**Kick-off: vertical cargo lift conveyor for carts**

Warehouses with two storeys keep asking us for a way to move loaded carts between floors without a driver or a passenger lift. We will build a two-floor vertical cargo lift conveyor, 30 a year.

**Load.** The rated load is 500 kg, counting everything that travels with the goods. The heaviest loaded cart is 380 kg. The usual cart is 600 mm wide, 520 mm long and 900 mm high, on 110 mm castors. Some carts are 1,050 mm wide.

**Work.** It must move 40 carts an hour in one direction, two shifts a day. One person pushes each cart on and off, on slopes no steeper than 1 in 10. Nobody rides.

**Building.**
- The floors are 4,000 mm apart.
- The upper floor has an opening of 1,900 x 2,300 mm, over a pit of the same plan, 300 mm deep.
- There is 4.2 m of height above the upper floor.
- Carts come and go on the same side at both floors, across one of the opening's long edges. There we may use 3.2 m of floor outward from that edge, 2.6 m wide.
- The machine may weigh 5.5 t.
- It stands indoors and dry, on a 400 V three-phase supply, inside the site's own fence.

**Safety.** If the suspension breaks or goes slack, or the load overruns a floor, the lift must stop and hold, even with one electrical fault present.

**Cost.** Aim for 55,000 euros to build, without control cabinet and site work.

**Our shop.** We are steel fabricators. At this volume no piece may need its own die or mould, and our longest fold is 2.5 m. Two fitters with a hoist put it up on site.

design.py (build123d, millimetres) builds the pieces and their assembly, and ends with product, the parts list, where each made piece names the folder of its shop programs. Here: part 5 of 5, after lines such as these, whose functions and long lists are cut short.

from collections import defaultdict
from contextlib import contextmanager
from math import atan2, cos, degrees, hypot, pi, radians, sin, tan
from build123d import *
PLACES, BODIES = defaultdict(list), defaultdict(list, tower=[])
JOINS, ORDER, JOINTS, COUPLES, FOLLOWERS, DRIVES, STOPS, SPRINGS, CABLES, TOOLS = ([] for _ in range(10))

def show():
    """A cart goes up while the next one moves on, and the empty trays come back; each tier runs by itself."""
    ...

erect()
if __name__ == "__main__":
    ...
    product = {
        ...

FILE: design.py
        # The cabinet (isolator, 20 A breaker, inverters, safety PLC and relay) stands apart and plugs into the base connector's 192 contacts.
        # From there one unbroken trunk, 25 x 0.75 mm2 with motor and signal cores screened apart, runs to each of the seven boxes,
        # and ends on its 24 terminals and its earth boss; the carriage's trunk is the travelling cable.
        # 400 V three-phase from the inverters:
        #   hoist motor 6.5 A (13 A peak): 4 kW inverter; head cable 7 x 1.5 mm2, straight from the connector
        #   four lift motors 1.9 A with encoders: an inverter each; trunk, pedestal box, lid cable
        #   six tier motors 1.1 A: an inverter each; trunk, floor or carriage box, motor cable
        #   four transfer motors 0.35 A: an inverter a platform; trunk, pedestal box, loop to the slide
        # Earth: every cable has an earth core as thick as its phases, and a screen. A second conductor of 10 mm2 comes from the
        # cabinet to the lowest boss of the riser post, and goes on to the upper floor and to both landing conveyors.
        # 24 V DC, 20 A, from the cabinet's supply; every outgoing core has its breaker there:
        #   hoist brake 2.1 A: a relay and a 4 A breaker; head cable
        #   other brakes, 0.9 A at most: a relay and a 2 A breaker each; trunk, terminals, the motor's cable
        #   stoppers, 1.7 A a pair: a safe output and a 4 A breaker; trunk, terminals. A landing's and the carriage's are fed
        #     only while the carriage stands at that landing, and the hoist starts only when all six report shut
        #   safety gears 0.7 A: a 2 A breaker, with a battery; carriage box. Each coil is fed through both speed sensors,
        #     so that the two sides set together; a slack chain drops them too, and their contacts stop the hoist
        #   hoist encoder: its own screened lead of 8 cores beside the head cable, to the hoist inverter
        #   sensor boards 0.15 A: a 2 A breaker each; the board's own 1 A fuse serves its sensors alone
        #     floor switches, tray eyes, pedestal end switches: board inputs, on to the PLC
        #     sill and doorway barriers, stopper switches: on to safe inputs that stop the hoist
        #     foot barriers: on to safe inputs, each of which only keeps its own platform from going down
        #     gap barriers, a landing's two in series: far pedestal's board, on to the PLC. They end the transfer when the tray is home,
        #       keep the platform still while a tray bridges the gap, and stop a tier that runs its tray out with no platform there
        #   hoist safety chain 0.1 A: a 2 A breaker; two channels, each through one positive-opening contact of the four slack-chain
        #     switches and both final limits in series, on no board: safety cables, four terminals and four trunk cores of the carriage
        #     box and of each floor box. It feeds the safety relay, which watches for a short between the channels, and opens both
        #     STO inputs of the hoist inverter and the supply of the hoist brake whatever the PLC does; it is reset by hand
        #   two stop buttons: both channels straight through the terminals to safe inputs,
        #     which take the torque off every inverter and drop every brake
        # The ties that hold the fixed runs to the frames and the floor are left out
        "cables": CABLES,
        "order": ORDER,
        "show": show(),
        # It is anchored to the pit and to both floors of the building, inside the site's fence and gates
        "stands": False,
        "mounted": [f"{piece}-{n}" for piece in ("Base end", "Tower anchor", "Leg foot", "Leg anchor", "Pedestal foot", "Pedestal anchor",
                                                 "Lower floor plate", "Upper floor plate") for n in range(1, len(PLACES[piece]) + 1)],
        "spec": {"grams": 4900000, "volts": 400},
    }
